Subject: Patrol aircraft for our forestry teams

Hello,

We watch plantations for fires, felling and storm damage. Multicopters come home too soon, and our aeroplanes need a runway. We want a battery-powered fixed-wing surveillance drone that takes off and lands vertically in a forest clearing. We'd order 40 a year.

It should stay up 45 minutes on one battery, patrol at 60 km/h or more, and carry 0.8 kg of our own sensors. The sensor box is 100 x 100 x 45 mm on 10 mm feet, held by four M3 screws at 50 mm across by 70 mm along, with a 12 V, 2.5 A XT30 plug. The aircraft also needs its own camera with a live, steady picture: from the horizon ahead to straight down, 120° to either side, and level in a 45° bank.

Clearings are tight, so the span must stay under 3 m. Our pilots' permit ends at 15 kg at take-off. Packed, no piece may exceed 1.8 x 1.4 x 0.9 m, and two people with hand tools should have it ready in 15 minutes. It must stand on a 10° slope and survive touching down at 1 m/s, perhaps on two feet first. We only fly in dry weather. The crew must be able to cut power to every drive from outside the hull, whatever the autopilot is doing.

We aim at a build cost of €9,000 each. Please keep one-off tooling under €3,000 in all, because we expect to change the shape after the first season. Our depots have only a bench and hand tools, so damaged parts must be replaceable one at a time.

We understand that you, like others in this trade, can call on composites, machining, sheet metal, casting and moulding, woodwork, printing in plastics and metals, textiles and electronics assembly.

Regards,
Head of field operations

# The design

## What a patrol asks for

I budget 10 kg plus the 0.8 kg payload, so 106 N. A 2.64 m span with a mean chord of 0.274 m gives about 0.72 m². At 19 m/s the lift coefficient is 106 / (221 Pa × 0.72) = 0.67, which leaves room above the stall.

Hover takes about 35 A and cruise about 10 A, both estimates. A 12S, 12 Ah pack used to 80% gives 9.6 Ah. Two minutes of hover take 1.2 Ah, and the rest lasts 50 minutes.

## Getting up without a runway

| Option | At the brief's limits | Verdict |
|---|---|---|
| Multicopter | 9.6 Ah / 35 A = 16 min | far short |
| Tail-sitter | 8 m/s of wind puts about 33 N on the wing, 1.05 m up; feet must stand 0.33 m out | needs feet far wider than its hull; the sensors turn by 90° |
| Tilting front rotors | saves a 0.45 kg cruise drive; two moving joints must each hold 60 N | more to jig, service and fail |
| Four fixed lift rotors and a cruise propeller | about 1 kg of lift drives idle in cruise | chosen |

A tail propeller would keep the camera's view clear. But it moves 0.39 kg aft by 1.47 m, and the 2.9 kg battery would have to go 0.20 m forward to balance it. There is 50 mm, so the propeller goes in the nose.

## Where five discs fit

All propellers are 22 inch. The booms lie 610 mm from the centre, which leaves 50 mm sideways between the cruise disc and each front lift disc. Front rotors at y = -442 clear the leading edge by 31 mm.

With the balance at 32% of the chord, the front pair carries 58%: 31 N each, against 60 N at full thrust.

## Carrying 60 N at a boom's end

The rear motor acts 460 mm behind its saddle: 27.6 N·m on a 30/27 carbon tube (912 mm³) is 30 MPa, before the local rise at the dowel hole. Dowels in saddles and mounts set the four shafts upright.

That motor also twists the wing: 60 N × 0.56 m = 34 N·m about the main spar. Birch plywood skins, 0.8 mm thick with the grain at 45°, form a closed box with the web. Printed nylon skins 1 mm thick would weigh about 0.9 kg; the plywood weighs about 0.5 kg.

A 3 g pull-up puts 159 N on each wing, about 0.47 m outside the root. In the root gap the 24.9/22 joiner carries nearly all of it: 75 N·m / 592 mm³ = 126 MPa. A second joiner 83 mm aft takes the twist. The wing tapers by a flat on its crest, so its nose section stays constant and the leading edge is one straight moulding.

## Forty hulls without moulds

Moulded laminates would be lighter, but each curved shape needs a mould, and the shape will change. That settles it: sintered nylon for the shells, laser-cut frames, and forms only for the bent skins and a small window, besides jigs for drilling and bonding. The hull is cut at bulkheads into short bays.

| Pieces | Material | Process and what it asks |
|---|---|---|
| Shells, hatches, tail surfaces, boom covers, hardpoints, camera housing, feet | PA12 | sintered, outer pieces painted; thin walls, ways out for powder |
| Wing skins | birch plywood | laser-cut, bent hot; single curvature |
| Leading edges | spruce | sawn from moulding; constant section |
| Ribs, webs, bulkheads, floors | plywood, 1.5 to 3 mm | laser-cut; tabs and slots |
| Ailerons | ABS sheet, 0.5 mm | laser-cut, bent hot, closed by a strip |
| Saddles, clamp caps, motor mounts | 6061-T6 | milled, anodised |
| Firewall, gimbal plate, horns, wing locks, propeller plates | 6061-T6 | laser-cut, holes finished in jigs where needed |
| Backplate, hub nut | 6061-T6 | turned, anodised |
| Legs; tail shafts | 7075-T6 | sheet bent on R15; cut rod |
| Pushrods | stainless 304 | cut and threaded wire |
| Camera window | PC | vacuum-formed |
| Pads, soles; wing seal | EPDM; foam | laser-cut |
| Power board | FR4 | etched and assembled |

## Legs that give

Each bow is 3 mm sheet, 44 mm wide at its bends. A leg yields about 0.1 mm/N. At 1 m/s two legs share 5.4 J, so each sees about 230 N. At the longer rear leg's bend that is 230 N × 106 mm / 66 mm³ = 369 MPa. This would bend 6061-T6 (yield 276 MPa) for good, but not 7075-T6 (503 MPa).

## Torque at each axis

| Axis | Needed, N·m | Rated / peak |
|---|---|---|
| Front lift rotor | 31/60 × 1.6 = 0.83 in hover | 1.0 / 1.6 |
| Cruise propeller | 400 W × 0.82 / 471 rad/s = 0.70 | 1.5 / 2.2 |
| Aileron | 0.96 m × 0.07² m² × 221 Pa × 0.25 = 0.26 | 0.6 / 1.0 |
| Elevator, rudder | about 0.1 each, same method | 0.6 / 1.0 |
| Camera roll, tilt | about 0.004 out of balance | 0.015 / 0.03 |
| Camera pan | airstream, to be measured | 0.06 / 0.10 |

Propellers sit directly on outrunners, each with two ball bearings: 6 mm bore for lift, 8 mm for cruise. Servo arms and horns are both 16 mm long, so the ratio is 1:1. The camera hangs on four gel dampers. A post and finger stop its pan before the leads wind up.

## 134 A through the hull

Four lift motors at 25 A and the cruise motor at 32 A, plus electronics, make 134 A for the seconds of a transition. Battery leads are 8 AWG, with a 150 A plug and switch. Each wing takes 50 A by 12 AWG through a plug rated 2 × 60 A. Lift controllers are let into the boom covers, with their heat sinks in the open air. Thin camera leads pass through hollow motor shafts.

A shorted motor lead can start a fire before the battery's 125 A fuse blows, so each motor outlet on the power board has its own: 60 A for a wing's 50 A, and 40 A for the cruise motor's 32 A. The thinnest motor lead, 16 AWG with 1.31 mm² of copper, takes (226 × 1.31)² × ln(434.5 / 294.5) = 34,000 A²s to heat from 60 to 200 °C. In a dead short the fuses let through at most 20,000 A²s.

The stop button sits in the tail cap. On the hull's shoulder it would lie about 0.3 m from the nearest lift disc, and an arm would have to reach between the rear discs. At the tail's end it is √(0.61² + 0.45²) − 0.28 = 0.48 m from the nearest disc, and crews reach it from behind. Its body ends 9 mm behind the furthest swing of the elevator's link.

I buy motors, propellers, controllers, servos, battery, autopilot, radio, camera and all carbon tube.

## Putting it together, opening it up

The lower shells, bulkheads and floors are bonded first, then the three fixed upper shells. Everything after that comes out by screws: once the nose ring and front hatch are off, the nose cowl slides 8 mm forward and lifts away, the avionics tray drops through the belly, and the tail cone comes away whole.

In the field, each wing with its boom slides onto two joiners, its wiring mating at the root. One person holds the first wing until the second is on, since its weight alone could tip the fuselage. Two straps with four screws lock it, and either strap is meant to hold alone, which a sum and a pull test must still show. The battery goes in under the front hatch.

## Against the brief

| Target | Verdict |
|---|---|
| Span under 3 m | met: 2.64 m |
| Take-off under 15 kg | to be tested: 10.8 kg estimated |
| 45 min | to be tested: about 50, but 10 A leaves 44 W beside the motor's 400 W, where the 12 V rail alone may take 58 W, and each 10 s of transition costs about 2 min; short of 45, the battery must grow |
| 60 km/h | to be tested: planned 68 |
| 0.8 kg sensor box, screws and plug | box and screws met: 100 × 100 × 55 mm with feet in a bay of 120 × 200 × 60, four inserts at 50 × 70, in the belly at the balance point; plug to be tested: 2.3 + 2.5 = 4.8 A from a 5 A regulator; if that overheats, the plug needs its own |
| Camera angles | met looking ahead and down: pan ±150°, tilt to 90° down, clear view to 60° of roll; in a bank the belly hides the horizon on the low side; to ask the buyer: is a level view ahead and to the high side enough there? |
| Live, steady picture | to be tested: radio range, shake and the view through the cruise blades |
| Packed size | met, limit 1.8 × 1.4 × 0.9 m: fuselage 1.53 × 0.83 × 0.81 m; wing with boom 1.51 × 1.20 × 0.11 m |
| Ready in 15 min | to be tested: eight wing screws and two in the front hatch |
| 10° slope | to be tested: front feet 111 mm ahead of the balance, centre of mass about 370 mm up, so about 17° |
| 1 m/s touchdown | to be tested |
| Power cut from outside | met: a latching button at the tail's end, 0.48 m from the nearest lift disc, holds the main switch on |
| Dry weather only | relied on: air outlets and lift controllers are not sealed |
| Parts replaceable one at a time | partly met: screwed and removable parts are; fixed hull shells, wing skins and all tail surfaces, rudder and elevators too, are bonded and must be cut out; to ask the buyer: may a whole wing, tail or hull be the spare for these? |
| €9,000; €3,000 tooling | not costed: all parts and forms must be priced before release; served by printing, laser-cut frames, bought tubes and few forms |
| 40 a year | served by the same choices |

Points that stay open:
- Nylon may bring the empty mass to about 11.4 kg. Front hover torque then nears 0.93 N·m, close to its rating, and most or all of the margin over 45 minutes goes. If a first hull that heavy overheats its lift motors, they must be stronger; if it falls short of 45 minutes, the battery must grow.
- One rear motor at full thrust may turn its boom by about 1.7°. If that upsets the hover, the wing skins must be thicker.
- The cruise blades cross the forward view, and clear the ground by only 60 mm if they stop upright. The controller must park them level before landing.
- The airstream may swing the camera head by 1.5 mm, with 2 mm of room round its lid. If it touches, the well must be wider.
- A transition briefly exceeds the battery's 125 A fuse. At 134 / 125 = 1.07 times its rating, its curve when warm must show that it holds, or it must be larger.
- A blown wing fuse stops both lift rotors on its side, and in hover the aircraft then falls. It needs spare rotors on fuses of their own, or a parachute that opens in time from hover height; neither is in the model yet. A weak short may heat a motor lead for longer than the sum for a dead one covers; if the trial scorches it, the lead must be thicker.
- The stop button's leads pass a plug behind the tail bulkhead. If the plug or a lead parts in flight, the main switch goes off and every drive stops. A second pair of leads with its own plug is needed, and not yet drawn.
- The payload bay is closed. Sensors that must look out need an opening cut in the belly hatch; to ask the buyer: do these?

To be done next, before any aircraft is released:
1. Try out the motor fuses, with a dead and a weak short behind each, and the stop button, with the aircraft tied down and its rotors turning.
2. Put the three questions to the buyer. The answers may call for a second camera on the back, screwed joints in place of glued ones, or the opening in the hatch; the model below has none of these.

design.py (build123d, millimetres) builds the pieces and their assembly, and ends with product, the parts list, where each made piece names the folder of its shop programs. Its other words: bodies: what moves as one, the first standing still; joins: how the copies of a body hold; joints: a tree, each at 0 in the pose drawn; loops: pins that close a linkage; cables: drawn only; order: each copy with the way it comes from, and how far; show: about six seconds of the product at work; yearly: how many are made in a year; spec: the ratings, loads, sizes and flows of such a product; drives: what moves each axis; tools: tool points with their payload; balances: it walks, flies, swims or balances. Part 1 of 4:

FILE: design.py
import math
from functools import cache

from build123d import *

# The left wing is at +x and the nose at -y. Fuselage pieces share the airframe's datum, on the floor under the wing.

CUT = Mode.SUBTRACT
LEFT, RIGHT = SIDES = (1, -1)
PLAY = 0.2  # round printed and laser-cut pieces
BOND = 0.1  # glue line
PLY = 3
LEAD_IN = 0.4  # chamfer on what is pushed home
END_ROOM = 0.8  # beyond each end of the joiners and hinge rods, which are sawn to length
CLEAR = {2: 2.4, 3: 3.4, 4: 4.5}  # clearance holes by screw size
SUNK_HEAD = 6.72  # ISO 10642 M3
TAP_PILOT = 1.7  # for the 2.2 thread-forming screws
INSERT_D = {3: 4, 4: 5.6}  # holes of standard heat-set inserts, by screw size
DOWEL, DOWEL_SEAT = 3, 2.98  # ISO 2338 pins, and the reamed hole that they are pressed into

# Fuselage: y, half width, belly, back, fullness above, fullness below
HULL = [(-482, 46, 294, 386, 2.0, 2.0), (-436, 75, 277, 413, 2.05, 2.05), (-340, 104, 249, 450, 2.2, 2.2),
        (-250, 118, 230, 473, 2.4, 2.3), (-130, 126, 216, 489, 2.9, 2.4), (0, 126, 215, 489, 3.4, 2.5),
        (140, 117, 234, 483, 3.9, 2.5), (300, 101, 274, 476, 4.4, 2.8), (450, 83, 318, 469, 4.1, 2.9),
        (590, 63, 359, 467, 3.7, 2.7), (720, 44, 393, 466, 3.1, 2.3), (840, 31, 406, 463, 2.7, 2.3), (962, 18, 414, 458, 2.4, 2.3)]
WALL = 1
NOSE, TAIL_END = -480, 958
FRAMES = [(-436, 368), (-225, 377), (152, 408), (305, 416), (590, 422)]  # y of each bulkhead, height of the side seam there
FIREWALL_Y, BATTERY_FRAME_Y, WING_FRAME_Y, WAIST_FRAME_Y, TAIL_FRAME_Y = (y for y, _ in FRAMES)
FLANGE, FLANGE_T = 7, 1.4  # bonding flanges
FLOOR_Z, FLOOR_HALF, REAR_FLOOR_Z, FLOOR_TAB = 294, 52, 380, (18, 14)  # tab: x and width
RAIL_HALF, BRACKET_X = 74, 66  # beside the avionics tray the floor is two rails, which lie on brackets
DECK_Z, REAR_DECK_Z = FLOOR_Z + PLY, REAR_FLOOR_Z + PLY
# Hatches: from, to, width, and the way they look
HATCHES = FRONT_HATCH, CENTRE_HATCH, REAR_HATCH, BELLY_HATCH = (-346, -146, 96, 1), (-16, 68, 180, 1), (166, 290, 124, 1), (-134, 94, 144, -1)  # the last, and the sides of the two before it
HOOP_Y = CENTRE_HATCH[0] - 8  # the ring rib ahead of the centre hatch
HATCH_GAP, LEDGE, HATCH_SCREW, LID_RIB = 0.4, 6, 7, (1.2, 7)  # a screw stands so far from the hatch's edge
LID_FIT, LONG_LID_FIT = (CLEAR[3], 10), (3.8, 9.8)  # hole and boss at a lid's screw; the front and belly hatches have more play
PAYLOAD_X, PAYLOAD_YS, PAYLOAD_Z = 25, (-73, -3), 226  # four M3 inserts on the belly hatch, round the balance point
END_SCREWS = {FRONT_HATCH: [0], CENTRE_HATCH: [-50, 50], REAR_HATCH: [], BELLY_HATCH: [0]}  # x at both ends
SIDE_SCREWS = {FRONT_HATCH: [], CENTRE_HATCH: [], REAR_HATCH: [192, 264], BELLY_HATCH: PAYLOAD_YS}  # y on both sides
NOTCH_D, NOTCH_DEPTH, NOTCH_OFF, SIDE_NOTCHES = 15, 4.5, 3.5, (-190, 228)  # a fingertip gets under each upper lid
COWL_SLIDE, COWL_TAB, COWL_SCREW_Z, COWL_TONGUE = 8, 3, 383, (75, 442, 10, 4)  # the upper nose shell comes off; tongue: x, z, width, height
PANEL_LINE, GROOVE = ((-223, 406), (60, 410)), (0.7, 0.4)  # y and z of its ends; width and depth
SLIT = (72, 104, 127, 130)  # an air outlet in each shoulder above the rear of the wing: x from and to, y from and to
SHELF_X, SHELF_Y, SHELF_Z, SHELF_T = 56, 328, 463, 2  # two screws in the rear deck carry the compass
RING_SCREW_Y, RING_LUGS = -447, ((398, 1), (293, -1))  # face of each lug, and the way it looks
CONE_SCREW_Y, CONE_LUGS = 601, [(x, face, way) for face, way in ((458, 1), (375, -1)) for x in (-30, 30)]
LUG_W, LUG_T, LUG_GRIP = 10, 8, 6  # the lugs for nose ring and tail cone, and the boss that their screws clamp
FRONT_ANTENNA, REAR_ANTENNA = (0, -128, 490), (-44, 472, 469)
ANTENNA_SEAT, SMA_HOLE, DOUBLER_T = 3, 6.5, 2.4  # SMA panel hole; the skin is thicker round it
BUTTON_AT, BUTTON_PANEL = (0, TAIL_END, 436), 3  # on the tail cap, and the cap's thickness there
VENT_AT, VENT = (-24, 656, 467), (28, 10)

# Undercarriage: y, height of the seat, rake of the feet
FRONT_BOW, REAR_BOW = (-160, 214, 8), (120, 225, 44)
BOW_T, BOW_W, BOW_FLAT, BOW_R, BOW_ANGLE = 3, 44, 38, 15, 66
BOW_SCREWS = [(x, y) for x in (-24, 24) for y in (-12, 12)]
TOE_W, TOE_L, TOE_Z = 30, 14, 6
FOOT_L, FOOT_W, FOOT_H, SOLE = 110, 28, 12, 1.5

# Wing: a flat-bottomed section, 12% thick; arcs (radius, angle) from the underside round the nose to the crest
WING_Z, ROOT, TIP_SEAM, HALF_SPAN, SWEEP = 432, 124, 1250, 1320, 1.1
NOSE_ARCS, BACK_ARC, ARC_FLAT = [(50, 17), (7.5, 117), (35, 32), (200, 14)], (400, 13), 1
NOSE_FLAT, NOSE_T, NOSE_L = 10, 2.6, TIP_SEAM - ROOT - 0.4  # the skins lie in the rebates of a spruce leading edge, and the seams are filled
CREST_Y, CREST_FLAT, SKIN_END, TRAILING, ROOT_GAP = -40, 10, 72, 147, 1.4
SKIN = 0.8  # aircraft birch plywood with its grain at 45 degrees: skins and web are the box that bears the booms' twist
TIP_ROWS, TIP_AIM = [(TIP_SEAM, 1, 1), (1272, 0.91, 0.94), (1293, 0.8, 0.8), (1310, 0.66, 0.56), (HALF_SPAN, 0.5, 0.2)], (-65, 27)  # x, share of chord and depth; y and z that it shrinks toward
STUB, SEAL_T, SEAL_W = ROOT - ROOT_GAP, 2, 2  # the foam strip is squeezed by 30%: the cones of the locks' screws draw the wing in
SPAR, REAR_SPAR = (-50, 17, 27, 25), (33, 13, 14, 12)  # y, z, tube outside and bore
SPAR_END, REAR_SPAR_END = 1160, 650  # the spars have plies at 45 degrees
JOINER, REAR_JOINER, STOP_L = (24.9, 22, 800), (11.8, 10, 500), 8  # ground to size; sleeves and spars are bonded on one pair of jig mandrels
RIB_T, ROOT_RIB_T, TIP_SPIGOT, WEB_Y, WEB_T, RIB_TAB = 1.5, 12, 10, 64, 2, (6, 14)
RIBS = (*range(200, 511, 62), *range(744, 1155, 82))  # closer between root and boom
LEAD_HOLE, BOOM_LEAD_HOLE = (-10, 17, 18), 30  # y, z and diameter in the ribs; diameter in the skin
PLUG = (34, 13, 3)  # wing connector's body and its corners
LOCKS_AT, LOCK_SCREWS, LOCK_W, LOCK_T, LOCK_END = ((96, 14.6), (57, 23.6)), (114, 135), 12, 3, 142  # y and z of two straps on each wing; either holds it alone
HINGE_Y, HINGE_R, HINGE_ROD, HINGE_BORE = 77, 8.65, 4, 4.05
BUSH, BUSH_SEAT = (5.5, HINGE_BORE, 6), 5.6  # plain bearings, one next to each horn; they are bonded in line on a spare shaft
HINGE_ROD_L, HINGE_ROD_X = 1000, STUB + END_ROOM  # the aileron's pin is dry: it pulls out at the root, and the fuselage keeps it in
AILERON, AILERON_GAP, EYES, EYE_W = (148, 1108), 2, (468, 737), 6
AILERON_LEG, AILERON_SKIN, EDGE_STRIP = TRAILING - HINGE_Y, 0.5, (63, 69)  # a strip closes its trailing edge, from and to
EYE_HOLE, HORN_SLOT = 14, (1, 23)  # openings in the aileron
PITOT_AT = (935, -10)  # under the left wing

# Servos and links
SERVO = (-22, 8, 10, 35)  # ends of the case from its shaft, thickness, height
SERVO_LUGS, LUG_DROP, ARM, ARM_Z = (-26, 12), 12, 16, (2, 5)
BALL_W, LINK_L, ROD_START, PUSHROD = 6, 17, 10, 2.5
BALL_Z = ARM_Z[1] + BALL_W / 2
WING_SERVO = (725, 10, 5)
SERVO_BAY, BAY_RIM, COVER_T = (687, 735, -21, 27), 8.15, 1.6
BAY_SCREWS = [(x, y) for x in (SERVO_BAY[0] - 3.5, SERVO_BAY[1] + 3.5) for y in (SERVO_BAY[2] + 2, SERVO_BAY[3] - 2)]
HORN_T, TAIL_HORN_T, HORN_L, HUB_R, SET_SCREW_L, SHAFT_FLAT = 3, 6, 16, 7, 5, (5, 0.5)  # the flat under a tail horn's set screw: length, depth
HORN_X, AILERON_RIB_T = WING_SERVO[0] + ARM_Z[0], 5
HORN_RIB = HORN_X - BOND - AILERON_RIB_T / 2  # the horn is bonded to this rib's side
AILERON_RIBS = (151, 305, 460, 590, HORN_RIB, 745, 925, 1105)
SHORT_LINK = math.hypot(HINGE_Y - WING_SERVO[1], HINGE_R - WING_SERVO[2])

# Tail
TAIL_WALL, HINGE_GAP, SHAFT_HOLE = 0.85, 0.8, 4.3
STAB_Z, STAB_ROOT, STAB, ELEVATOR_Y, ELEVATOR_END = 440, 36, (835, 966, 14), 922, 388  # section: nose, tail, thickness
STAB_TIP = [(390, *STAB), (398, 837, 965, 13.4), (406, 843, 962, 11), (412, 854, 956, 7), (415, 870, 946, 2.6)]
STAB_SPAR = (872, 8, 6, 520)  # y, outside, bore, length
FIN_Z, RUDDER_Y, RAKE = 474, 862, 13
FIN_ROOT = (0, 718, 958, 22)
FIN_TIP = [(305, 849, 997, 14), (317, 855, 998, 13.4), (327, 865, 997, 11), (334, 881, 994, 7), (337, 901, 987, 2.8)]
FIN_EYE, FIN_POST, RUDDER_SHAFT = 270, (820, 8, 6, -24, 200), (-68, 68)  # post: y, outside, bore, from, to
RUDDER_PIN, RUDDER_DROP = 14, 8  # the rudder goes in so much lower, and up onto the pin in the fin's eye
DRAIN_D, FIN_DRAINS, RUDDER_DRAIN = 3.5, ((5, 838), (5, 848)), (5, 913)  # height and y
NEST_PLAY, CAP_T, CAP_SCREW = 0.3, 1, (951, 412.3, 416.3)  # the horns go in at the cone's end; its cap's screw: y, seat, top of its boss
ELEVATOR_SERVO, RUDDER_LINK, TRAY_Z = (-4.5, 690, 425), -41, 400
TRAY_SCREWS = ((660, TRAY_Z), (735, TRAY_Z), (803, 408))  # y and z; the last two stand either side of the rudder's servo
LONG_LINK = math.hypot(ELEVATOR_Y - ELEVATOR_SERVO[1], STAB_Z - ELEVATOR_SERVO[2])
SKID_Y, SKID_T, SKID_TOP = 766, 8, 403

# Booms; heights from the tube's axis
BOOM_X, BOOM_Z, TUBE, TUBE_BORE = 610, 381, 30, 27
ROTORS = (-442, 510)
COLLAR = (33, 55)  # the mount's clamp, from the motor's axis
CLAMP_W, CLAMP_L, CLAMP_SCREW, CLAMP_GAP, EAR, CAP_DEPTH = 46, 14, 19, 0.5, 11, 20
CAP_AT, STEP_Z, CORNER_R = COLLAR[0] + 1 + CLAMP_L / 2, 12, 3.5
SADDLES, SADDLE_TOP, SADDLE_FLANGE, SADDLE_SCREW, SADDLE_WEB = (-72, 50), WING_Z - BOOM_Z, (70, 4), 30, 6
BOOM_RIB_T, BOOM_RIB_WEB = 11, 3
CLAMP_PIN, PIN_PROUD = 10, 2  # a dowel in each saddle and mount enters the tube's top, and sets the four shafts upright
MOTOR_Z, PLATFORM_T, PLATFORM_W, PLATFORM_HOLE, PLATFORM_R, TONGUE, TONGUE_Y = 23, 4, 35, 14, 6, 26, (13, 20)
SLEEVE, ARM_SECTION, ARM_L, SPIGOT = (52, -23, 27, 16), (47, -21, 25, 18), 195, 6  # width, bottom, top, corner
PYLON = [(-180, 27), (-152, 28), (-106, 68), (54, 68), (95, 28), (140, 24), (180, 28), (195, 27)]  # y, top
FRONT_POD, REAR_POD = (86, 29), (73, 45)  # diameter, top
ESC, ESC_AT, ESC_SCREWS, DECK_W = (25, 68), 110, 41, 30
BEADS, BEAD_D, BEAD_L = (12, 32, 52), 3, 34  # short ribs on each shoulder of an arm cover: angles over the level

# Motors: diameter, height, bolt circle, then bore, outside and inner ring of the bearings
LIFT_MOTOR, CRUISE_MOTOR = (64, 26, 32, 6, 13, 8.2), (60, 46, 30, 8, 16, 10.6)
BEARING_W, BEARING_PRESS, MOTOR_BASE, SHIM, PROP_SCREW = 5, 0.01, 6, 0.3, 9
CLIPS = {6: (5, 11, 0.7), 8: (7, 14, 0.9)}  # DIN 6799 groove, outside and thickness by shaft
PROP_HUB, CRUISE_HUB, PROP_PLATE = (30, 10), (36, 14), (26, 2)
# 22 inch blades: radius, chord, pitch angle, thickness
LIFT_BLADE = [(11.5, 17, 0, 6.5), (30, 26, 8, 6), (55, 52, 15, 5), (85, 64, 15, 4.6), (130, 59, 12, 3.8), (180, 46, 9, 3), (230, 32, 7, 2.2), (265, 21, 6, 1.6), (280, 10, 6, 1)]
CRUISE_BLADE = [(12, 23, 0, 11), (35, 27, 25, 9), (65, 41, 32, 7), (100, 49, 24, 6), (140, 45, 18, 5), (185, 35, 14, 3.8), (230, 24, 11, 2.8), (265, 16, 10, 2), (280, 8, 9, 1.2)]
PROP_ANGLES, CRUISE_ANGLE = (90, 100), 57
THRUST_Z, INLET_D = 340, 84
BACKPLATE_D, BACKPLATE_T, SKIRT, SKIRT_BORE, NECK, NECK_R, BACKPLATE_SEAT, HUB_BORE = 78, 3, 7, 75, 23, 5, 6, 8.1
CRUISE_BOSS, AIR_HOLES = 4, (29.5, 12, 6)  # the bell's boss holds the backplate off; radius, diameter and number of the holes that feed this gap
STATOR_SLOT = (10, 17, 9)  # from the rim, length, width
NUT_D, NUT_L, NUT_R, NUT_THREAD, NUT_ENTRY, TOMMY = 32, 28, 8, 18, 12, (4, 23)  # the tap goes 6 past the shaft's end

# Camera head; sizes from the point where its three axes meet
GIMBAL = (0, -360, 229)
HEAD_W, HEAD_L, HEAD_Z, HEAD_WALL, HEAD_R, CHIN_R = 62, 70, (-30, 33), 2, 8, 18
WINDOW_T, WINDOW_DRAFT, WINDOW_RIM, WINDOW_WRAP = 1, 3, -8, 13  # the window's rim lies at 45 degrees, so far from the axes; it wraps so far round each side, for a view to 60 degrees of roll
LID_D, LID_T, WELL_D = 88, 3, 92
LID_SCREWS = [(x, y) for x in (-26, 26) for y in (-30, 30)]
PAN_MOTOR, SMALL_MOTOR = (35, 15, 10), (23, 11, 6)  # diameter, height, screws from the axis
ROLL_FACE, TILT_FACE, YOKE_T, CRADLE_T, CAMERA, CAMERA_SCREW = 21, 11, 3, 5, (20, 18, 18), 4.5
DAMPER, PLATE_T, BUSH_D, YOKE_LEAD_Y = (10, 12), 2, 8, 14.5
GIMBAL_DAMPERS = [(x, y) for x in (-28, 28) for y in (-18, 18)]
PAN_POST, PAN_FINGER = (10, 4), 8  # past the pan's range a post on the lid meets a finger of the plate, and spares the leads: width and thickness; width
FAIRING, FAIRING_SCREWS, FAIRING_SEAT = [(-330, 58, 199), (-228, 40, 229)], (-298, -274), 230  # y, width, bottom

# Electrics: width, length, height, then x and y on the floor
BATTERY, BATTERY_Y, PAD_T, STRAPS, STRAP = (76, 170, 110), -300, 3, (-320, -280), (20, 1.5)  # here the battery balances the aircraft at 32% of the chord
BATTERY_SLIDE, HANDLE = 54, (90, 50, 24, 20)  # it comes down through the hatch so far aft; its webbing handle: foot, top, height, width
BATTERY_STOP, STOP_WALL, STOP_SOLE, STOP_PLAY, STOP_PEG = (26, 13), 4, 2.5, 0.4, (8, 5)  # a shoe at each end of the battery: length, height; pegs: from its end, diameter
CRUISE_ESC, GIMBAL_BOARD = (54, 26, 16, 0, -404), (40, 25, 7, 0, GIMBAL[1])  # the gimbal's board hangs under the floor
SENSOR, SENSOR_AT, COMPASS = (56, 30, 18, 0, 0), (0, -139, 447), (20, 20, 6)  # the main switch and current sensor looks forward from a bracket, just under the front hatch
AVIONICS, AVIONICS_EARS, EAR_W = (100, -121, 81), [(x, y) for x in (-57, 57) for y in (-95, 45)], 12  # this tray comes out through the belly hatch: width, from, to
PAYLOAD_SOCKET = (10.2, 5.2, 12, 22, 18)  # XT30
AUTOPILOT, RADIO, COMPUTER, RECEIVER = (80, 50, 20, 0, 53), (40, 66, 18, -24, 215), (44, 70, 22, 25, 228), (30, 20, 9, -24, 282)
REGULATOR, REGULATORS_AT = (24, 40, 11), [(x, -10) for x in (-32, 0, 32)]
AUTOPILOT_DAMPERS = [(x, y) for x in (-44, 44) for y in (-18, 18)]
BOARD, BOARD_Y, STANDOFF, EAR_T = (96, 80, 1.6), -78, 10, 2
T_NUT = (4.2, 2.8, 10, 0.8)  # hole and length of its barrel, diameter and thickness of its flange
BOARD_HOLES, BOARD_HOLE, BOARD_CORNER = [(x, y) for x in (-43, 43) for y in (-35, 35)], 3.2, 4
# The board's terminals: x and y on it, height; the two poles of a socket lie along y
BATTERY_TERMINAL, WING_OUTLET, CRUISE_OUTLET, POLE_PITCH = (14, -28, 7), (36, 8, 16), (36, -16, 16), 7.2
REGULATOR_OUTLETS, REGULATOR_PITCH = [(x, 31, 11) for x in (-26, 0, 26)], 5  # XT30: these poles lie along x, with plus on the left
MOTOR_FUSE, WING_FUSES, CRUISE_FUSE = (30, 12, 24), (2, 17), -13  # width, length and height with its holder; y on the board
BATTERY_LEADS_Y = 66
POWER_PLUG, PLUG_GRIP = (30, 14, 36, 12), 0.04  # the battery's plug: width, thickness, length and depth in its socket


# ---------------------------------------------------------------- shared forms

def block(x0, x1, y0, y1, z0, z1):
    return Solid.make_box(abs(x1 - x0), abs(y1 - y0), abs(z1 - z0), Plane((min(x0, x1), min(y0, y1), min(z0, z1))))


def barrel(d, start, end):
    way = Vector(end) - Vector(start)
    return Solid.make_cylinder(d / 2, way.length, Plane(start, z_dir=way))


def post(d, x, y, z0, z1):
    return barrel(d, (x, y, z0), (x, y, z1))


def spanwise(d, y, z, x0, x1):
    return barrel(d, (x0, y, z), (x1, y, z))


def lengthwise(d, x, z, y0, y1):
    return barrel(d, (x, y0, z), (x, y1, z))


def bore(d, mouth, bottom):
    """A hole with a lead-in at its mouth."""
    way = Vector(bottom) - Vector(mouth)
    profile = Wire.make_polygon([(0, 0, 0), (d / 2 + LEAD_IN, 0, 0), (d / 2, 0, LEAD_IN), (d / 2, 0, way.length), (0, 0, way.length)])
    return Plane(mouth, z_dir=way).location * Solid.revolve(Face(profile), 360, Axis.Z)


def insert_hole(d, x, y, z, way):
    """The seat of a heat-set insert under a face at z that looks up (1) or down (-1), with room for the screw's tip."""
    return bore(INSERT_D[d], (x, y, z), (x, y, z - way * (2 * d + 0.5)))


def at(point, z=(0, 0, 1), x=None):
    return Plane(point, z_dir=z, x_dir=x or ((0, 1, 0) if abs(Vector(z).normalized().X) > 0.5 else (1, 0, 0))).location


def mirrored(piece):
    with BuildPart() as other:
        add(piece)
        mirror(about=Plane.YZ, mode=Mode.REPLACE)
    return other.part


def station(y):
    """The plane across the fuselage at y; it looks forward."""
    return Plane.XZ.offset(-y)


def rounded_section(y, width, bottom, top, corner, inset=0):
    with BuildSketch(station(y)) as section:
        with Locations((0, (bottom + top) / 2)):
            RectangleRounded(width - 2 * inset, top - bottom - 2 * inset, corner - inset)
    return section.sketch.face()


# ---------------------------------------------------------------- fuselage

def faired(rows, y):
    """The row at y, on curves through the given rows that never overshoot them."""
    rates = [[(v - u) / (b[0] - a[0]) for u, v in zip(a, b)] for a, b in zip(rows, rows[1:])]
    slopes = [rates[0], *([2 * p * q / (p + q) if p * q > 0 else 0 for p, q in zip(a, b)] for a, b in zip(rates, rates[1:])), rates[-1]]
    k = max(0, min(len(rows) - 2, sum(row[0] <= y for row in rows) - 1))
    h = rows[k + 1][0] - rows[k][0]
    t = (y - rows[k][0]) / h
    return [(1 + 2 * t) * (1 - t) ** 2 * a + t * (1 - t) ** 2 * h * p + t * t * (3 - 2 * t) * b + t * t * (t - 1) * h * q
            for a, b, p, q in zip(rows[k], rows[k + 1], slopes[k], slopes[k + 1])][1:]


def hull_row(y, inset=0):
    half, belly, back, above, below = faired(HULL, y)
    step = [inset * math.hypot(1, b - a) for a, b in zip(faired(HULL, y - 0.5), faired(HULL, y + 0.5))]
    return half - step[0], belly + step[1], back - step[2], above, below


def hull_half_width(y, z, inset=0):
    half, belly, back, above, below = hull_row(y, inset)
    rise = (2 * z - belly - back) / (back - belly)
    power = above if rise > 0 else below
    return half * (1 - abs(rise) ** power) ** (1 / power)


def skin_height(x, y, way):
    """The height of the back (1) or the belly (-1)."""
    half, belly, back, above, below = hull_row(y)
    power = above if way > 0 else below
    return (belly + back + way * (back - belly) * (1 - abs(x / half) ** power) ** (1 / power)) / 2


def hull_section(y, inset=0):
    half, belly, back, above, below = hull_row(y, inset)
    steps, points = 20, []
    for k in range(steps + 1):
        across, up = math.sin(k * math.pi / steps), -math.cos(k * math.pi / steps)
        power = above if up > 0 else below
        reach = (abs(across) ** power + abs(up) ** power) ** (-1 / power)
        points.append((half * reach * across, (belly + back) / 2 + (back - belly) / 2 * reach * up))
    pace = half * math.pi / steps
    return Wire([Edge.make_spline([Vector(side * x, y, z) for x, z in points[::side]], [Vector(side * pace, 0, 0), Vector(-side * pace, 0, 0)],
                                  parameters=list(range(steps + 1)), scale=False) for side in SIDES])


@cache
def hull(inset, y0, y1):
    steps = max(6, round((y1 - y0) / 28))
    return Solid.make_loft([hull_section(y0 + (y1 - y0) * k / steps, inset) for k in range(steps + 1)])


def ring_rib(y, thickness=FLANGE_T, depth=FLANGE):
    """A rib that stands in from the skin, from y aft."""
    with BuildPart() as rib:
        add(block(-150, 150, y, y + thickness, 150, 550))
        extrude(Face(hull_section(y, WALL + depth)), thickness, dir=(0, 1, 0), mode=CUT)
    return rib.part


def side_strips(start, end, inset, height):
    """A strip along each side, between two points (y, z), from outside to a depth under the skin."""
    line = [[a + (b - a) * k / 6 for a, b in zip(start, end)] for k in range(7)]
    edge = [Vector(hull_half_width(y, z, inset), y, z - height / 2) for y, z in line]
    outside = [edge[-1], Vector(150, edge[-1].Y, edge[-1].Z), Vector(150, edge[0].Y, edge[0].Z), edge[0]]
    strip = Solid.extrude(Face(Wire([Edge.make_spline(edge), *Wire.make_polygon(outside, close=False).edges()])), (0, 0, height))
    return [strip, strip.mirror(Plane.YZ)]


def seam_flanges(bay, clear):
    (y0, z0), (y1, z1) = FRAMES[bay:bay + 2]
    ends = [(y, z0 + (z1 - z0) * (y - y0) / (y1 - y0)) for y in (y0 + PLY / 2 + 0.5 + clear, y1 - PLY / 2 - 0.5)]
    return side_strips(*ends, WALL + FLANGE, 2 * FLANGE_T)


def shell(bay, way, inside=(), outside=(), hollows=(), clear=0):
    """The upper (1) or lower (-1) skin between two bulkheads, with its flanges, the ribs and bosses inside it, and what stands out from it; its front rib stands clear of the bulkhead by so much."""
    (y0, z0), (y1, z1) = FRAMES[bay:bay + 2]
    with BuildPart() as room:
        add([hull(WALL, y0 - 2, y1 + 2), *hollows])
        add([ring_rib(y0 + PLY / 2 + clear), ring_rib(y1 - PLY / 2 - FLANGE_T), *seam_flanges(bay, clear), *inside], mode=CUT)
    with BuildPart() as skin:
        add(hull(0, y0, y1))
        split(bisect_by=Plane((0, y0, z0), z_dir=(0, z0 - z1, y1 - y0)), keep=Keep.TOP if way > 0 else Keep.BOTTOM)
        if outside:
            add(outside)
        add(room.part, mode=CUT)
    return skin.part


def hatch_prism(hatch, grow=0):
    y0, y1, width, way = hatch
    with BuildPart() as prism:
        with BuildSketch(Plane.XY.offset(425 if way > 0 else 180)):
            with Locations((0, (y0 + y1) / 2)):
                RectangleRounded(width + 2 * grow, y1 - y0 + 2 * grow, 8 + grow)
        extrude(amount=80)
    return prism.part


@cache
def hatch_layer(hatch, grow, depth):
    """All that lies over the hatch's outline, down to a depth under the skin."""
    return hatch_prism(hatch, grow) - hull(depth, hatch[0] - 10, hatch[1] + 10)


def hatch_screws(hatch):
    """The seat of each screw of a hatch: z looks out of the skin, and x toward the nearest edge. The lid's boss reaches 3 under it."""
    y0, y1, width, way = hatch
    spots = [(x, y, (0, s, 0)) for y, s in ((y0 + HATCH_SCREW, -1), (y1 - HATCH_SCREW, 1)) for x in END_SCREWS[hatch]]
    spots += [(s * (width / 2 - HATCH_SCREW), y, (s, 0, 0)) for y in SIDE_SCREWS[hatch] for s in SIDES]
    return [at((x, y, way * (math.floor(way * skin_height(x, y, way)) - 2)), (0, 0, way), edge) for x, y, edge in spots]


def hatch_ledge(hatch, which=slice(None)):
    return [hatch_layer(hatch, 3, 2 * WALL + PLAY), *(seat * block(-4.5, 12, -5, 5, -11, 9) for seat in hatch_screws(hatch)[which])]


def hatch_opening(hatch, which=slice(None)):
    """What the hatch takes out of a shell: its rebate, the way in, and the seats of the bosses and inserts."""
    seats = hatch_screws(hatch)[which]
    way_in = hatch_prism(hatch, -LEDGE).cut(*(seat * block(-4.5, 12, -5, 5, -90, -3) for seat in seats))
    return [hatch_layer(hatch, 0, WALL + PLAY), way_in, *(seat * post(10.6, 0, 0, -3, 9) for seat in seats), *(seat * insert_hole(3, 0, 0, -3, 1) for seat in seats)]


def finger_notch(x, y):
    """A cup in the back, and its hollow, which reaches under a lid's edge."""
    place = at((x, y, skin_height(x, y, 1)), (skin_height(x - 0.5, y, 1) - skin_height(x + 0.5, y, 1), skin_height(x, y - 0.5, 1) - skin_height(x, y + 0.5, 1), 1), (1, 0, 0))
    return place * post(NOTCH_D + 2.4, 0, 0, -NOTCH_DEPTH - 1.2, 3), place * post(NOTCH_D, 0, 0, -NOTCH_DEPTH, 3)


def frame_lug(x, face, way, screw_y, frame_y):
    """A shell's lug that reaches through a bulkhead for a screw of the piece beyond, and its root."""
    x0, x1, back = x - LUG_W / 2, x + LUG_W / 2, math.copysign(1, frame_y - screw_y)
    return (block(x0, x1, screw_y - back * 5, frame_y + back * 9, face, face - way * LUG_T),
            block(x0, x1, frame_y + back * PLY / 2, frame_y + back * 9, face - way * 4, face + way * 30))


def lug_seat(x, face, way, screw_y):
    """The boss that lies on a lug, and the counterbored hole for its screw."""
    return (block(x - 6, x + 6, screw_y - 6, screw_y + 6, face, face + way * 30),
            [post(CLEAR[3], x, screw_y, face, face + way * 30), post(6.5, x, screw_y, face + way * LUG_GRIP, face + way * 30)])


def cowl_tongues(y0, y1, rise=0):
    x, z, width, height = COWL_TONGUE
    return [block(s * (x - width / 2), s * (x + width / 2), y0, y1, z - height / 2, z + height / 2 + rise) for s in SIDES]


def make_upper_nose_shell():  # a cowl over controller and gimbal: two tongues in the battery bulkhead, and a screw in the firewall
    face, way = RING_LUGS[0]
    lug, root = frame_lug(0, face, way, RING_SCREW_Y, FIREWALL_Y)
    front, back = FIREWALL_Y - PLY / 2, BATTERY_FRAME_Y - PLY / 2
    with BuildPart() as piece:
        add(shell(0, 1, [root, *cowl_tongues(back - 6, back, 30), *hatch_ledge(FRONT_HATCH, slice(1))], clear=COWL_SLIDE + 2))
        add([lug, block(-LUG_W / 2, LUG_W / 2, front - COWL_TAB, front, COWL_SCREW_Z - 5, face), *cowl_tongues(back - 5, back + COWL_SLIDE - 2)])
        add([*hatch_opening(FRONT_HATCH, slice(1)), insert_hole(3, 0, RING_SCREW_Y, face, way), lengthwise(CLEAR[3], 0, COWL_SCREW_Z, front - COWL_TAB, front)], mode=CUT)
    return piece.part


def make_lower_nose_shell():
    face, way = RING_LUGS[1]
    lug, root = frame_lug(0, face, way, RING_SCREW_Y, FIREWALL_Y)
    with BuildPart() as piece:
        add(shell(0, -1, [root, post(WELL_D + 5, 0, GIMBAL[1], 230, 272)]))
        add([lug, *(post(9, 0, y, FAIRING_SEAT, FAIRING_SEAT + 14) for y in FAIRING_SCREWS)])
        add(post(WELL_D, 0, GIMBAL[1], 220, 290), mode=CUT)  # camera well
        add([insert_hole(3, 0, RING_SCREW_Y, face, way), *(insert_hole(3, 0, y, FAIRING_SEAT, -1) for y in FAIRING_SCREWS)], mode=CUT)
    return piece.part


def antenna_mount(place, d):
    """A level seat for a stub antenna: its pad, the doubler inside the skin, and the holes for the stud and its nut."""
    x, y, z = place
    doubler = post(2.4 * d, x, y, z - 45, z + 5) - hull(DOUBLER_T, y - 50, y + 50)
    return post(d, x, y, z - 6, z), doubler, [post(SMA_HOLE, x, y, z - 8, z + 1), post(16, x, y, z - 12, z - ANTENNA_SEAT)]


def switch_bracket():
    """A plate that hangs from the back, two gussets that take the battery plug's push and pull aft to a ring rib, and the seats of the main switch's inserts"""
    _, y, z = SENSOR_AT
    xs = [x for x, _ in ears(SENSOR)]
    gussets = [Solid.extrude(Face(Wire.make_polygon([(x - 1, y, z - 4), (x - 1, y + 8, z - 4), (x - 1, HOOP_Y + 1, z + 38), (x - 1, HOOP_Y + 1, z + 50), (x - 1, y, z + 50)])), (2, 0, 0)) for x in xs]
    return ([block(xs[1] - 5, xs[0] + 5, y, y + 1.6, z - 6, z + 50), *gussets, *(lengthwise(8, x, z, y, y + 8) for x in xs)],
            [at((x, y, z), (0, -1, 0)) * insert_hole(3, 0, 0, 0, 1) for x in xs])


def make_upper_centre_shell():
    level = Pos(0, 0, WING_Z)
    stub, hollow = (level * Solid.extrude(wing_face(-half, inset, end, ROOT), (2 * half, 0, 0)) for half, inset, end in ((STUB, 0, TRAILING), (STUB - 2, WALL, 80)))
    pad, doubler, holes = antenna_mount(FRONT_ANTENNA, 32)
    bracket, bracket_holes = switch_bracket()
    notches = [finger_notch(FRONT_HATCH[2] / 2 + NOTCH_OFF, SIDE_NOTCHES[0]), finger_notch(0, CENTRE_HATCH[1] + NOTCH_OFF)]
    inside = [*hatch_ledge(FRONT_HATCH, slice(1, 2)), *hatch_ledge(CENTRE_HATCH), ring_rib(HOOP_Y, 3, 4), ring_rib(CENTRE_HATCH[1] + 6, 3, 4), doubler,
              *bracket, *(cup for cup, _ in notches), *side_strips(*PANEL_LINE, WALL + 1, 2.6)]
    wing_openings = [plug_pocket(-ROOT, ROOT, BOND), *(spanwise(d + PLAY, y, z, -ROOT, ROOT) for y, z, d, _ in (SPAR, REAR_SPAR))]
    for side in SIDES:
        inside += [level * spanwise(d + 4, y, z, side * (STUB - 12), side * STUB) for y, z, d, _ in (SPAR, REAR_SPAR)]
        inside += [level * plug_pocket(side * (STUB - 12), side * STUB, 2)]
        for y, z in LOCKS_AT:
            wing_openings += [block(side * 107.5, side * ROOT, y - 6.5, y + 6.5, z, 40), insert_hole(3, side * LOCK_SCREWS[0], y, z, 1)]
            inside += [level * block(side * 103, side * STUB, y - 9, y + 9, z - 9.6, 35)]
    with BuildPart() as piece:
        add(shell(1, 1, inside, [stub], [hollow]))
        add([pad, *(level * lock_pad(side * 107, side * STUB, *lock) for side in SIDES for lock in LOCKS_AT)])
        add([*hatch_opening(FRONT_HATCH, slice(1, 2)), *hatch_opening(CENTRE_HATCH), *holes, *bracket_holes], mode=CUT)
        add([level * opening for opening in wing_openings], mode=CUT)
        add([*(notch for _, notch in notches), *side_strips(*PANEL_LINE, GROOVE[1], GROOVE[0]), *(block(side * SLIT[0], side * SLIT[1], *SLIT[2:], 448, 500) for side in SIDES)], mode=CUT)
    return piece.part


def plinth(bow):
    """The rim on which a bow of legs lies."""
    y, seat, _ = bow
    with BuildPart() as rim:
        with BuildSketch(Plane.XY.offset(seat)):
            with Locations((0, y)):
                RectangleRounded(2 * BOW_FLAT, BOW_W, 4)
                RectangleRounded(2 * BOW_FLAT - 2.4, BOW_W - 2.4, 2.8, mode=CUT)
        extrude(amount=18)
    return rim.part


def make_lower_centre_shell():
    bows = (FRONT_BOW, REAR_BOW)
    brackets = [block(math.copysign(BRACKET_X + PLAY, x), math.copysign(150, x), y - FLANGE_T / 2, y + FLANGE_T / 2, 200, FLOOR_Z) for x, y in AVIONICS_EARS]
    with BuildPart() as piece:
        add(shell(1, -1, [ring_rib(-31, depth=9), *brackets, *hatch_ledge(BELLY_HATCH), *(ring_rib(y + dy - 1, 2, 13) for y, _, _ in bows for dy in (-12, 12))], [plinth(bow) for bow in bows]))
        add([post(12, x, y + dy, seat, seat + 15) for y, seat, _ in bows for x, dy in BOW_SCREWS])
        add([*hatch_opening(BELLY_HATCH), *(insert_hole(4, x, y + dy, seat, -1) for y, seat, _ in bows for x, dy in BOW_SCREWS)], mode=CUT)
    return piece.part


def make_upper_waist_shell():
    cup, notch = finger_notch(REAR_HATCH[2] / 2 + NOTCH_OFF, SIDE_NOTCHES[1])
    with BuildPart() as piece:
        add(shell(2, 1, [*hatch_ledge(REAR_HATCH), cup]))
        add([*hatch_opening(REAR_HATCH), notch], mode=CUT)
    return piece.part


def make_lower_waist_shell():
    return shell(2, -1)


def rear_shell(way, inside=()):
    places = [place for place in CONE_LUGS if place[2] == way]
    lugs = [frame_lug(*place, CONE_SCREW_Y, TAIL_FRAME_Y) for place in places]
    with BuildPart() as piece:
        add(shell(3, way, [*inside, *(root for _, root in lugs)]))
        add([lug for lug, _ in lugs])
        add([insert_hole(3, x, CONE_SCREW_Y, face, way) for x, face, _ in places], mode=CUT)
    return piece.part


def make_upper_rear_shell():
    pad, doubler, holes = antenna_mount(REAR_ANTENNA, 26)
    seats = [lug_seat(side * SHELF_X, SHELF_Z, 1, SHELF_Y) for side in SIDES]
    with BuildPart() as piece:
        add(rear_shell(1, [doubler, *(boss for boss, _ in seats)]))
        add(pad)
        add(holes + [hole for _, screw in seats for hole in screw], mode=CUT)
    return piece.part


def make_compass_shelf():  # from its top
    with BuildPart() as shelf:
        with BuildSketch():
            SlotCenterToCenter(2 * SHELF_X, 9)
            RectangleRounded(COMPASS[0] + 4, COMPASS[1] + 2, 3)
        extrude(amount=-SHELF_T)
        add([post(8, side * SHELF_X, 0, -7.5, 0) for side in SIDES])
        add([insert_hole(3, side * SHELF_X, 0, 0, 1) for side in SIDES], mode=CUT)
    return shelf.part


def make_lower_rear_shell():
    with BuildPart() as piece:
        add(rear_shell(-1))
        add([block(x - 3, x + 3, 520, 570, 300, 375) for x in (-12, 0, 12)], mode=CUT)  # cooling air leaves here
    return piece.part


def make_nose_ring():
    seats = [lug_seat(0, face, way, RING_SCREW_Y) for face, way in RING_LUGS]
    with BuildPart() as room:
        add(hull(WALL, NOSE + 1.6, FIREWALL_Y + 2))
        add([boss for boss, _ in seats], mode=CUT)
    with BuildPart() as ring:
        add(hull(0, NOSE, FIREWALL_Y))
        add(room.part, mode=CUT)
        add(lengthwise(INLET_D, 0, THRUST_Z, NOSE - 1, NOSE + 3), mode=CUT)
        add([hole for _, holes in seats for hole in holes], mode=CUT)
    return ring.part


def hatch_lid(hatch, ribs=(), reach=0, bosses=(), fit=LID_FIT):
    """A lid with a boss for each screw, and cross ribs at the given y that reach so far to each side."""
    y0, y1, _, way = hatch
    thickness, depth = LID_RIB
    hole_d, boss_d = fit
    with BuildPart() as lid:
        add(hatch_layer(hatch, -HATCH_GAP, WALL))
        add([*(seat * post(boss_d, 0, 0, -3, 9) for seat in hatch_screws(hatch)), *bosses])
        for y in ribs:
            add(ring_rib(y - thickness / 2, thickness, depth) & hatch_prism((y0, y1, 2 * reach, way)))
        add(hull(0, y0 - 12, y1 + 12), mode=Mode.INTERSECT)
        add([seat * hole for seat in hatch_screws(hatch) for hole in (post(hole_d, 0, 0, -4, 0), post(6.5, 0, 0, 0, 9))], mode=CUT)
    return lid.part


def make_front_hatch():  # over the battery and its plug; the cowl's seam runs on across it
    reach = FRONT_HATCH[2] / 2 - LEDGE - 1
    with BuildPart() as lid:
        add(hatch_lid(FRONT_HATCH, [BATTERY_FRAME_Y], reach, fit=LONG_LID_FIT))
        add(ring_rib(BATTERY_FRAME_Y - GROOVE[0] / 2, GROOVE[0], GROOVE[1] - WALL) & block(-reach, reach, *FRONT_HATCH[:2], 425, 505), mode=CUT)
    return lid.part


def make_centre_hatch():  # over the leads of the wing sockets
    y0, y1, width, _ = CENTRE_HATCH
    return hatch_lid(CENTRE_HATCH, [y0 + HATCH_SCREW + 5.4, y1 - HATCH_SCREW - 5.4], width / 2 - LEDGE - 2)


def make_rear_hatch():  # over the radios
    return hatch_lid(REAR_HATCH)


def make_belly_hatch():  # under the avionics tray; it carries the payload, in a bay of 120 x 200 x 60
    seats = [(side * PAYLOAD_X, y) for side in SIDES for y in PAYLOAD_YS]
    with BuildPart() as lid:
        add(hatch_lid(BELLY_HATCH, PAYLOAD_YS, BELLY_HATCH[2] / 2 - HATCH_SCREW - 4.7, [post(8, x, y, 200, PAYLOAD_Z) for x, y in seats], LONG_LID_FIT))
        add([insert_hole(3, x, y, PAYLOAD_Z, 1) for x, y in seats], mode=CUT)
    return lid.part


def bulkhead_outline(y, inset=0):
    """The inside of the skin at a bulkhead's smaller face, laid flat: x across, y up."""
    smaller = y + math.copysign(PLY / 2, y)
    return station(smaller).to_local_coords(Face(hull_section(smaller, WALL + PLAY + inset)))


def bulkhead_face(y, rim, floors=()):
    """A ring with a cross bar and two mortises for each floor."""
    with BuildSketch() as face:
        add(bulkhead_outline(y))
        add(bulkhead_outline(y, rim), mode=CUT)
        for z in floors:
            with Locations((0, z + PLY / 2)):
                Rectangle(2 * hull_half_width(y, z, rim / 2 + 2), 14)
                with GridLocations(2 * FLOOR_TAB[0], 0, 2, 1):
                    Rectangle(FLOOR_TAB[1] + PLAY, PLY + PLAY, mode=CUT)
    return face.sketch


def make_firewall():
    with BuildPart() as plate:
        with BuildSketch():
            add(bulkhead_outline(FIREWALL_Y))
            with Locations((0, THRUST_Z)):
                Circle(9, mode=CUT)
                with PolarLocations(CRUISE_MOTOR[2] / 2, 4, 45):
                    Circle(CLEAR[4] / 2, mode=CUT)
                with PolarLocations(CRUISE_MOTOR[0] / 2 - STATOR_SLOT[0], 4):  # the air that has passed the windings
                    SlotOverall(*STATOR_SLOT[1:], rotation=90, mode=CUT)
                with PolarLocations(47, 2):
                    Circle(16, mode=CUT)
                with Locations((-24, 38), (24, 38)):
                    Circle(11, mode=CUT)
            with Locations((0, COWL_SCREW_Z)):
                Circle(1.5, mode=CUT)  # M3
            with Locations((0, FLOOR_Z + PLY / 2)), GridLocations(2 * FLOOR_TAB[0], 0, 2, 1):
                Rectangle(FLOOR_TAB[1] + PLAY, PLY + PLAY, mode=CUT)
            for face, way in RING_LUGS:
                with Locations((0, face + way * (12 - PLAY))):
                    Rectangle(LUG_W + 2 * PLAY, 40, mode=CUT)
        extrude(amount=PLY)
    return plate.part


def make_battery_bulkhead():  # open at the top, under the hatch
    with BuildPart() as plate:
        with BuildSketch():
            add(bulkhead_outline(BATTERY_FRAME_Y))
            with Locations((0, FLOOR_Z)):
                Rectangle(2 * FLOOR_HALF + 2 * PLAY, 220, align=(Align.CENTER, Align.MIN), mode=CUT)
            with Locations((-83, 352), (83, 352)):
                SlotOverall(116, 38, rotation=90, mode=CUT)
            with Locations((0, 262)):
                SlotOverall(100, 34, mode=CUT)
            with Locations(*((side * COWL_TONGUE[0], COWL_TONGUE[1]) for side in SIDES)):
                Rectangle(COWL_TONGUE[2] + 2 * PLAY, COWL_TONGUE[3] + 2 * PLAY, mode=CUT)
        extrude(amount=PLY)
    return plate.part


def make_wing_bulkhead():
    with BuildPart() as plate:
        extrude(bulkhead_face(WING_FRAME_Y, 15, (FLOOR_Z, REAR_FLOOR_Z)), PLY, dir=(0, 0, 1))
    return plate.part


def make_waist_bulkhead():
    with BuildPart() as plate:
        extrude(bulkhead_face(WAIST_FRAME_Y, 14, (REAR_FLOOR_Z,)), PLY, dir=(0, 0, 1))
    return plate.part


def make_tail_bulkhead():
    with BuildPart() as plate:
        with BuildSketch():
            add(bulkhead_outline(TAIL_FRAME_Y))
            with Locations((0, 420)):
                SlotOverall(76, 44, mode=CUT)
            with Locations(*((x, face + way * (20 - LUG_T - PLAY)) for x, face, way in CONE_LUGS)):
                Rectangle(LUG_W + 3 * PLAY, 40, mode=CUT)
        extrude(amount=PLY)
    return plate.part


def ears(unit):
    """Where the two screws of a boxed unit stand on its floor."""
    width, length, _, x, y = unit
    return [(x + s * (width / 2 + 4), y) if width > length else (x, y + s * (length / 2 + 4)) for s in SIDES]


GIMBAL_HANGERS = [(x, GIMBAL[1] + y) for x, y in GIMBAL_DAMPERS]
AUTOPILOT_FEET = [(x, AUTOPILOT[4] + y) for x, y in AUTOPILOT_DAMPERS]
BOARD_FEET = [(x, BOARD_Y + y) for x, y in BOARD_HOLES]
STOP_PEGS = [(x, BATTERY_Y + way * (BATTERY[1] / 2 + STOP_PLAY - STOP_PEG[0])) for way in (-1, 1) for x in (-12, 12)]


def floor_face(y0, y1, nose_half):
    y0, y1 = y0 + PLY / 2, y1 - PLY / 2
    with BuildSketch() as face:
        Polygon((-nose_half, y0), (nose_half, y0), (FLOOR_HALF, y0 + 32), (FLOOR_HALF, y1), (-FLOOR_HALF, y1), (-FLOOR_HALF, y0 + 32), align=None)
        with Locations((0, y0 - PLY / 2), (0, y1 + PLY / 2)), GridLocations(2 * FLOOR_TAB[0], 0, 2, 1):
            Rectangle(FLOOR_TAB[1], PLY)
    return face.sketch


def make_main_floor():
    width, y0, y1 = AVIONICS
    with BuildPart() as plate:
        with BuildSketch():
            add(floor_face(FIREWALL_Y, WING_FRAME_Y, 29))
            with Locations((0, (y0 + y1) / 2)):
                RectangleRounded(2 * RAIL_HALF, y1 - y0 + 44, 16)
                RectangleRounded(width + 2, y1 - y0 + 2, 3, mode=CUT)
            with Locations(*GIMBAL_HANGERS):
                Circle(CLEAR[3] / 2, mode=CUT)
            with Locations(*ears(CRUISE_ESC), *AVIONICS_EARS):
                Circle(T_NUT[0] / 2, mode=CUT)
            with Locations(*STOP_PEGS):
                Circle((STOP_PEG[1] + PLAY) / 2, mode=CUT)
            with Locations((0, FIREWALL_Y)):
                Rectangle(11, 19, mode=CUT)  # round the nose ring's lug
            with Locations(*((side * (BATTERY[0] + STRAP[1]) / 2, y) for side in SIDES for y in STRAPS)):
                Rectangle(3.5, STRAP[0] + 2, mode=CUT)
            with Locations((0, -174)):
                RectangleRounded(64, 52, 12, mode=CUT)
        extrude(amount=PLY)
    return plate.part


def make_avionics_tray():  # screwed under the floor's rails
    width, y0, y1 = AVIONICS
    with BuildPart() as plate:
        with BuildSketch():
            with Locations((0, (y0 + y1) / 2)):
                RectangleRounded(width, y1 - y0, 3)
            with Locations(*((0, y) for _, y in AVIONICS_EARS[:2])):
                SlotCenterToCenter(2 * AVIONICS_EARS[-1][0], EAR_W)
            with Locations(*AVIONICS_EARS, *AUTOPILOT_FEET, *BOARD_FEET):
                Circle(CLEAR[3] / 2, mode=CUT)
            with Locations(PAYLOAD_SOCKET[3:]):
                Rectangle(PAYLOAD_SOCKET[0] + PLAY, PAYLOAD_SOCKET[1] + PLAY, mode=CUT)
            for y, length in ((BOARD_Y, 56), (AUTOPILOT[4], 30)):
                with Locations((0, y)):
                    RectangleRounded(60, length, 12, mode=CUT)
        extrude(amount=PLY)
    return plate.part

def make_battery_stop():  # on the floor, with the battery toward +y
    (length, height), half = BATTERY_STOP, BATTERY[0] / 2 + STOP_PLAY
    with BuildPart() as shoe:
        with BuildSketch(Plane.YZ):
            Polygon((-STOP_WALL, 0), (length, 0), (length, 4), (6, height), (-STOP_WALL, height), align=None)
        extrude(amount=half + 2, both=True)
        with BuildSketch(Plane.YZ):
            Polygon((0, STOP_SOLE), (length, STOP_SOLE), (length, height), (-1, height), (0, height - 1.5), align=None)
        extrude(amount=half, both=True, mode=CUT)
        add([post(STOP_PEG[1], x, STOP_PEG[0], -PLY, 0) for x, _ in STOP_PEGS[:2]])
        add([post(7, x, y - BATTERY_Y + BATTERY[1] / 2 + STOP_PLAY, 0, STOP_SOLE) for x, y in GIMBAL_HANGERS[::2]], mode=CUT)  # round the heads of the gimbal's screws
    return shoe.part


def make_rear_floor():
    with BuildPart() as plate:
        with BuildSketch():
            add(floor_face(WING_FRAME_Y, WAIST_FRAME_Y, FLOOR_HALF - 6))
            with Locations(*ears(RADIO), *ears(COMPUTER)):
                Circle(T_NUT[0] / 2, mode=CUT)
        extrude(amount=PLY)
    return plate.part


# ---------------------------------------------------------------- undercarriage

def leg_plane(bow):
    """The inner face of a bow's left leg, from the end of its bend: x down the leg, y aft; and the leg's length."""
    a = math.radians(BOW_ANGLE)
    start = Vector(BOW_FLAT + BOW_R * math.sin(a), 0, -BOW_T - BOW_R * (1 - math.cos(a)))
    return Plane(start, x_dir=(math.cos(a), 0, -math.sin(a)), z_dir=(math.sin(a), 0, math.cos(a))), (bow[1] + start.Z - TOE_Z) / math.sin(a)


def leg_outline(bow):
    length, rake = leg_plane(bow)[1], bow[2]
    return [(0, -BOW_W / 2), (length - TOE_L, rake - TOE_W / 2), (length, rake - TOE_W / 2), (length, rake + TOE_W / 2), (length - TOE_L, rake + TOE_W / 2), (0, BOW_W / 2)]


def leg_bow(bow):
    with BuildPart() as piece:
        with BuildSketch(Plane.XZ):
            with BuildLine():
                flat = Line((0, -BOW_T / 2), (BOW_FLAT, -BOW_T / 2))
                JernArc(flat @ 1, flat % 1, BOW_R + BOW_T / 2, -BOW_ANGLE)
            trace(line_width=BOW_T)
        extrude(amount=BOW_W / 2, both=True)
        with BuildSketch(leg_plane(bow)[0]):
            Polygon(*leg_outline(bow), align=None)
        extrude(amount=BOW_T)
        mirror(about=Plane.YZ)
        with Locations(*BOW_SCREWS):
            Hole(CLEAR[4] / 2, BOW_T)
    return piece.part


def make_front_legs():
    return leg_bow(FRONT_BOW)


def make_rear_legs():
    return leg_bow(REAR_BOW)


def make_foot():
    a = math.radians(BOW_ANGLE)
    with BuildPart() as pockets:  # the sole shuts them
        for z, size in ((0, 0.74), (0.3, 0.86), (0.6, 0.78), (0.8, 0.58)):
            with BuildSketch(Plane.XY.offset(z * FOOT_H)):
                Ellipse(size * FOOT_W / 2, size * FOOT_L / 2)
        loft(ruled=True)
        Box(FOOT_W, TOE_W + 4, 2 * FOOT_H, mode=CUT)
    with BuildPart() as foot:
        for z, size in ((0, 0.9), (0.3, 1), (0.85, 0.7), (1, 0.42)):
            with BuildSketch(Plane.XY.offset(z * FOOT_H)):
                Ellipse(size * FOOT_W / 2, size * FOOT_L / 2)
        loft()
        add(pockets.part, mode=CUT)
        with BuildSketch(Plane((0, 0, TOE_Z - SOLE), x_dir=(math.sin(a), 0, math.cos(a)), z_dir=(-math.cos(a), 0, math.sin(a)))):
            with Locations((BOW_T / 2, 0)):
                Rectangle(BOW_T + PLAY, TOE_W + PLAY)
        extrude(amount=TOE_L, mode=CUT)
    return foot.part


def make_sole():
    with BuildPart() as sole:
        with BuildSketch():
            Ellipse(0.44 * FOOT_W, 0.44 * FOOT_L)
        extrude(amount=SOLE)
    return sole.part


# ---------------------------------------------------------------- wing; heights from its underside

def crest_front(x):
    """Where the nose arcs end: the wing tapers by a flat on its crest."""
    return CREST_Y - CREST_FLAT - (TIP_SEAM - x) * math.tan(math.radians(SWEEP))


def wing_contour(x, inset, end):
    """The section at x, from y = end forward under the wing, round the nose and back to y = end: (y, z) points, two for a flat and three for an arc."""
    y, z, heading, runs = 0, inset, 0, []
    for k, (radius, angle) in enumerate((*NOSE_ARCS, BACK_ARC)):
        flat = {1: NOSE_FLAT, len(NOSE_ARCS): CREST_Y - crest_front(x)}.get(k, ARC_FLAT)
        if k:
            runs.append([(y, z), (y - flat * math.cos(heading), z + flat * math.sin(heading))])
            y, z = runs[-1][-1]
        turns = [heading + math.radians(angle) * share for share in (0, 0.5, 1)]
        runs.append([(y - (radius - inset) * (math.sin(a) - math.sin(heading)), z + (radius - inset) * (math.cos(heading) - math.cos(a))) for a in turns])
        (y, z), heading = runs[-1][-1], turns[-1]
    shift = CREST_Y - runs[-1][0][0]
    runs = [[(y + shift, z) for y, z in run] for run in runs]
    y, z = runs[-1][-1]
    return [[(end, inset), runs[0][0]], *runs, [(y, z), (end, z - (end - y) * math.tan(math.radians(BACK_ARC[1])))]]


def contour_edges(x, runs):
    return [(Edge.make_line if len(run) == 2 else Edge.make_three_point_arc)(*((x, y, z) for y, z in run)) for run in runs]


def wing_face(x, inset, end, like=None):
    runs = wing_contour(like or x, inset, end)
    return Face(Wire(contour_edges(x, [*runs, [runs[-1][-1], runs[0][0]]])))


def plug_pocket(x0, x1, grow):
    with BuildPart() as pocket:
        with BuildSketch(Plane.YZ.offset(min(x0, x1))):
            with Locations(LEAD_HOLE[:2]):
                RectangleRounded(PLUG[0] + 2 * grow, PLUG[1] + 2 * grow, PLUG[2] + grow)
        extrude(amount=abs(x1 - x0))
    return pocket.part


def lock_pad(x0, x1, y, z):
    return block(x0, x1, y - LOCK_W / 2, y + LOCK_W / 2, z - 8.6, z)


def skin_holes(side):
    """Round holes (x, y, diameter) in the underside of a wing, as for the left one."""
    holes = [(BOOM_X + s * SADDLE_SCREW, y, CLEAR[4]) for s in SIDES for y in SADDLES] + [(x, y, CLEAR[2]) for x, y in BAY_SCREWS]
    return holes + [(BOOM_X, LEAD_HOLE[0], BOOM_LEAD_HOLE)] + [(*PITOT_AT, 8.2)] * (side == LEFT)


def middle(run):
    return tuple((a + b) / 2 for a, b in zip(*run))


def skin_runs(x, inset, upper):
    """A skin's section, from its rear edge to the middle of the flat over or under the nose."""
    runs = wing_contour(x, inset, SKIN_END)
    runs = [run[::-1] for run in runs[:3:-1]] if upper else runs[:3]
    return [*runs[:-1], [runs[-1][0], middle(runs[-1])]]


def wing_skin(upper, holes):
    outer, inner, span = skin_runs(ROOT, 0, upper), skin_runs(ROOT, SKIN, upper), TIP_SEAM - ROOT
    band = Face(Wire(contour_edges(ROOT, [*outer, [outer[-1][-1], inner[-1][-1]], *(run[::-1] for run in inner[::-1]), [inner[0][0], outer[0][0]]])))
    with BuildPart() as skin:
        add(Solid.extrude(band, (span, span * math.tan(math.radians(SWEEP)), 0)) & block(0, HALF_SPAN, -200, CREST_Y, -1, 40))
        add(Solid.extrude(band, (span, 0, 0)) & block(0, HALF_SPAN, CREST_Y, 200, -1, 40))
        add(holes, mode=CUT)
    return skin.part


LOCK_NOTCH = (LOCK_END + PLAY, LOCKS_AT[1][0] - LOCK_W / 2 - PLAY)  # the corner of the upper skin that gives way to the front lock


def lower_skin(side):
    return wing_skin(False, [block(*SERVO_BAY, -1, 2), *(post(d, x, y, -1, 2) for x, y, d in skin_holes(side))])


def make_left_wing_skin():
    return wing_skin(True, [block(0, LOCK_NOTCH[0], LOCK_NOTCH[1], 200, 0, 40)])


def make_right_wing_skin():
    return mirrored(make_left_wing_skin())


def make_left_lower_skin():
    return lower_skin(LEFT)


def make_right_lower_skin():
    return mirrored(lower_skin(RIGHT))


def nose_seam(x):
    """Where the lower skin ends."""
    return middle(wing_contour(x, 0, SKIN_END)[2])[0]


def nose_zone(x, tongues, grow=0):
    """All ahead of the skins' front edges, or ahead of the ends of the leading edge's tongues."""
    outer, inner = ((runs[2][0], runs[5][1]) if tongues else (middle(runs[2]), middle(runs[4])) for runs in (wing_contour(x, inset, SKIN_END) for inset in (-5, 5)))
    with BuildSketch() as zone:
        Polygon(*((y + grow, z) for y, z in (outer[0], *inner, outer[1], (-200, 40), (-200, -10))), align=None)
    return zone.sketch


def nose_room(x, depth, grow=PLAY):
    """What the leading edge takes from a rib."""
    with BuildSketch() as room:
        add(nose_zone(x, True, grow))
        add(rib_face(x, depth), mode=CUT)
    return room.sketch


def nose_section():
    """The leading edge at the root."""
    with BuildSketch() as section:
        for inset, zone in ((0, nose_zone(ROOT, False, -BOND)), (SKIN + BOND, nose_zone(ROOT, True))):
            add(rib_face(ROOT, inset) & zone)
        add(rib_face(ROOT, NOSE_T), mode=CUT)
    return Pos(-nose_seam(ROOT), 0) * section.face()


def make_leading_edge():  # from under its lower seam
    with BuildPart() as moulding:
        extrude(Plane.YZ * nose_section(), NOSE_L / 2, both=True)
    return moulding.part


def rib_face(x, inset=SKIN + BOND, end=WEB_Y):
    return Plane.YZ.offset(x).to_local_coords(wing_face(x, inset, end))


def rib_holes(x, slot=0):
    """For the spars, the leads (a slot of this length) and the leading edge."""
    with BuildSketch() as holes:
        for y, z, d, _ in (SPAR, REAR_SPAR):
            with Locations((y, z)):
                Circle((d + PLAY) / 2)
        if slot:
            with Locations(LEAD_HOLE[:2]):
                SlotOverall(slot, LEAD_HOLE[2]) if slot > LEAD_HOLE[2] else Circle(slot / 2)
        with Locations((crest_front(x) - 38, 15)):
            SlotOverall(24, 14)
        add(nose_room(x, NOSE_T + BOND))
    return holes.sketch
